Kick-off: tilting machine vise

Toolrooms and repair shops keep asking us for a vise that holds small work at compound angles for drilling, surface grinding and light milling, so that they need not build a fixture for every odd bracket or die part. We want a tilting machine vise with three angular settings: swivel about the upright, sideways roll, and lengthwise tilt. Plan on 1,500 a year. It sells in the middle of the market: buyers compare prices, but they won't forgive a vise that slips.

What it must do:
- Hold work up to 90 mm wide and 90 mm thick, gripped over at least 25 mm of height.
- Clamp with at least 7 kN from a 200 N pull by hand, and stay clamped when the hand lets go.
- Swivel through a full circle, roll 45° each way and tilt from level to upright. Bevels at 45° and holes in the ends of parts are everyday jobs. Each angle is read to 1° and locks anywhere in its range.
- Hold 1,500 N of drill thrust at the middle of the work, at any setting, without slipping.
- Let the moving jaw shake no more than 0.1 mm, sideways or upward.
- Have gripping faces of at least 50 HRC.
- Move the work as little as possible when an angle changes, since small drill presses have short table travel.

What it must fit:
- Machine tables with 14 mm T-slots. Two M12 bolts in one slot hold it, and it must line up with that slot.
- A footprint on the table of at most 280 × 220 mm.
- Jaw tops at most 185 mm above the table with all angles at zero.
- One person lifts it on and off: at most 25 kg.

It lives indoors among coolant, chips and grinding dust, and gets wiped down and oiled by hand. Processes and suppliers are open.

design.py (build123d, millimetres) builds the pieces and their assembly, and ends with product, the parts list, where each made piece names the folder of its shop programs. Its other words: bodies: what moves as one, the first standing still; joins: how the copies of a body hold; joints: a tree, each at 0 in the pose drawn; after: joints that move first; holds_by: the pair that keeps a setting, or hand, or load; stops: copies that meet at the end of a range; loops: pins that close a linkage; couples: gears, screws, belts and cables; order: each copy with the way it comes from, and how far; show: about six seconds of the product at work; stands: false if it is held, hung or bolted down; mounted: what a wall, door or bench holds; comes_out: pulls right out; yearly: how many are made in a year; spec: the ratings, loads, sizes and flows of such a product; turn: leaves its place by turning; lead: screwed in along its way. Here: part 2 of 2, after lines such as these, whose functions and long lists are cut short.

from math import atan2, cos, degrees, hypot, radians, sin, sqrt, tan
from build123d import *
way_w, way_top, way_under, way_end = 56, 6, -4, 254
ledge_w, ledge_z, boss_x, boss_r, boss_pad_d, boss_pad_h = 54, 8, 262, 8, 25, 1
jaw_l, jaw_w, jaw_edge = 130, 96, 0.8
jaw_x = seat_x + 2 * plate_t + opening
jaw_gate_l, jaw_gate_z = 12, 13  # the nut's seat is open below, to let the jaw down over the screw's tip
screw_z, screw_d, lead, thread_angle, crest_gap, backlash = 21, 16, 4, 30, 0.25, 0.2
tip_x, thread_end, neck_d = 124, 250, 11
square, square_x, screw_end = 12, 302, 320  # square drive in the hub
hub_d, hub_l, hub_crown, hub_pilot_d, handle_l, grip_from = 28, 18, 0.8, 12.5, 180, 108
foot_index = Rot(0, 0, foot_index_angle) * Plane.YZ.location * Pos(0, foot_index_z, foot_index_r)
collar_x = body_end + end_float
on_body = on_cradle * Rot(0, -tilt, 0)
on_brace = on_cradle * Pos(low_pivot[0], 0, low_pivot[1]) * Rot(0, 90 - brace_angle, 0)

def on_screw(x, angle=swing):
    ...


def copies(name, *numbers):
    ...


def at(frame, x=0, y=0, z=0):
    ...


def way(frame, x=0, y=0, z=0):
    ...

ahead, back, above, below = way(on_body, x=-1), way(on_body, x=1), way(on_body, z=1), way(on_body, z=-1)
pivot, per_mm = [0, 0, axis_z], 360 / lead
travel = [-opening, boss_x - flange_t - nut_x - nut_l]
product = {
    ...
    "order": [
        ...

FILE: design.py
        {"put": copies("Roll gib screw", 1, 2, 3, 4), "from": [-1, 0, 0], "travel": 40},
        {"put": copies("Locknut", 1, 2, 3, 4), "from": [-1, 0, 0], "travel": 30},
        {"put": ["Stop pin-1"], "from": [1, 0, 0], "travel": 40},
        {"put": ["Brace bracket-1"], "from": [1, 0, 0], "travel": 30},
        {"put": copies("Bracket screw", 1, 2), "from": [1, 0, 0], "travel": 50},
        {"put": ["Body-1"], "path": [[0, 2.5, 1], [0, 0, 80]]},

        {"put": ["Tilt gib-1"], "turn": {"at": pivot, "axis": [0, 1, 0], "angle": 125}, "path": [[0, 60, 0]]},
        *[{"group": f"tilt lock {n}", "steps": [{"put": [f"Tilt gib screw-{n}"]}, {"put": [f"Thin locknut-{n}"], "from": [0, -1, 0], "travel": 20}]} for n in (1, 2)],
        *[{"put": [f"@tilt lock {n}"], "from": [0, 1, 0], "travel": 40} for n in (1, 2)],
        {"group": "spindle", "steps": [{"put": ["Lead screw-1"]}, {"put": ["Screw nut-1"], "from": ahead, "travel": 60, "lead": -lead, "at": at(on_screw(tip_x))}]},
        {"put": ["@spindle"], "path": [way(on_body, x=boss_x - screw_end - 2), way(on_body, z=60)]},
        {"put": ["Collar-1"], "from": back, "travel": 50},
        {"put": ["Collar pin-1"], "from": way(on_screw(collar_x), x=-1), "travel": 40},
        {"put": ["Moving jaw-1"], "path": [way(on_body, x=tip_x + jaw_gate_l - jaw_x - jaw_l), way(on_body, z=70)]},
        {"put": copies("Nut set screw", 1, 2), "from": [0, 1, 0], "travel": 50},
        {"put": ["Keeper-1"], "from": [0, -1, 0], "travel": 50},
        {"put": ["Keeper-2"], "from": [0, 1, 0], "travel": 50},
        {"put": copies("Keeper screw", *range(1, 7)), "from": below, "travel": 20},
        {"put": ["Jaw plate-1"], "from": above, "travel": 40},
        {"put": copies("Plate screw", 1, 2), "path": [way(on_body, x=21), way(on_body, z=40)]},
        {"put": ["Jaw plate-2"], "from": above, "travel": 40},
        {"put": copies("Plate screw", 3, 4), "path": [way(on_body, x=-21), way(on_body, z=40)]},
        {"group": "slider", "steps": [{"put": ["Brace clevis-1"]}, {"put": ["Clevis bolt-1"], "from": above, "travel": 40}]},
        {"put": ["@slider"], "from": back, "travel": 90},
        {"put": ["Clevis washer-1"], "from": below, "travel": 40},
        {"put": ["Clevis nut-1"], "from": below, "travel": 40},
        {"group": "brace", "steps": [{"put": ["Lower rod-1"]}, *[{"put": [name], "from": way(on_brace, z=1), "travel": 30} for name in ("Jam nut-1", "Brace sleeve-1", "Upper rod-1")]]},
        {"put": ["@brace"], "from": way(on_brace, x=1), "travel": 40},
        {"put": copies("Pivot pin", 1, 2), "from": [0, -1, 0], "travel": 50},
        {"put": ["Pin clip-1"], "from": [-1, 0, 0], "travel": 10},
        {"put": ["Pin clip-2"], "from": ahead, "travel": 20},
        {"put": ["Index plate-1"], "from": way(foot_index, z=1), "travel": 20},
        {"put": copies("Drive rivet", 1, 2), "from": way(foot_index, z=1), "travel": 20},
        {"put": ["Index plate-2"], "from": [-1, 0, 0], "travel": 30},
        {"put": copies("Drive rivet", 3, 4), "from": [-1, 0, 0], "travel": 30},
        {"put": ["Index plate-3", "Tilt scale-1"], "from": [0, -1, 0], "travel": 40},
        {"put": copies("Drive rivet", 5, 6, 7, 8, 9), "from": [0, -1, 0], "travel": 40},
        {"put": ["Handle-1"], "from": back, "travel": 30},
    ],
    "show": [
        {"move": {"handle": 1080}, "seconds": 1}, {"move": {"handle": -1800}, "seconds": 1.5}, {"move": {"tilt": 50}, "seconds": 1.2},
        {"move": {"tilt": 0, "roll": 35}, "seconds": 1.2}, {"move": {"roll": 0, "swivel": 60}, "seconds": 1.2}, {"move": {"slip": hub_l + 2}, "seconds": 0.4},
    ],
    "spec": {
        "work": [{"drive": "handle", "by": "hand", "out": "jaw", "travel": travel[1] - travel[0], "newtons": 7000}],
        # A hand's 200 N on the grip, and a drill's thrust on the work
        "loads": [{"joint": "handle", "newton_metres": 29}, {"on": "Body-1", "newtons": 1500, "way": [0, 0, -1], "at": at(on_body, jaw_x / 2, 0, way_top)}],
        "grams": 22000,
    },
    "stands": False,  # in use two M12 bolts of the machine's table hold the ears
    "mounted": ["Base-1"],
}
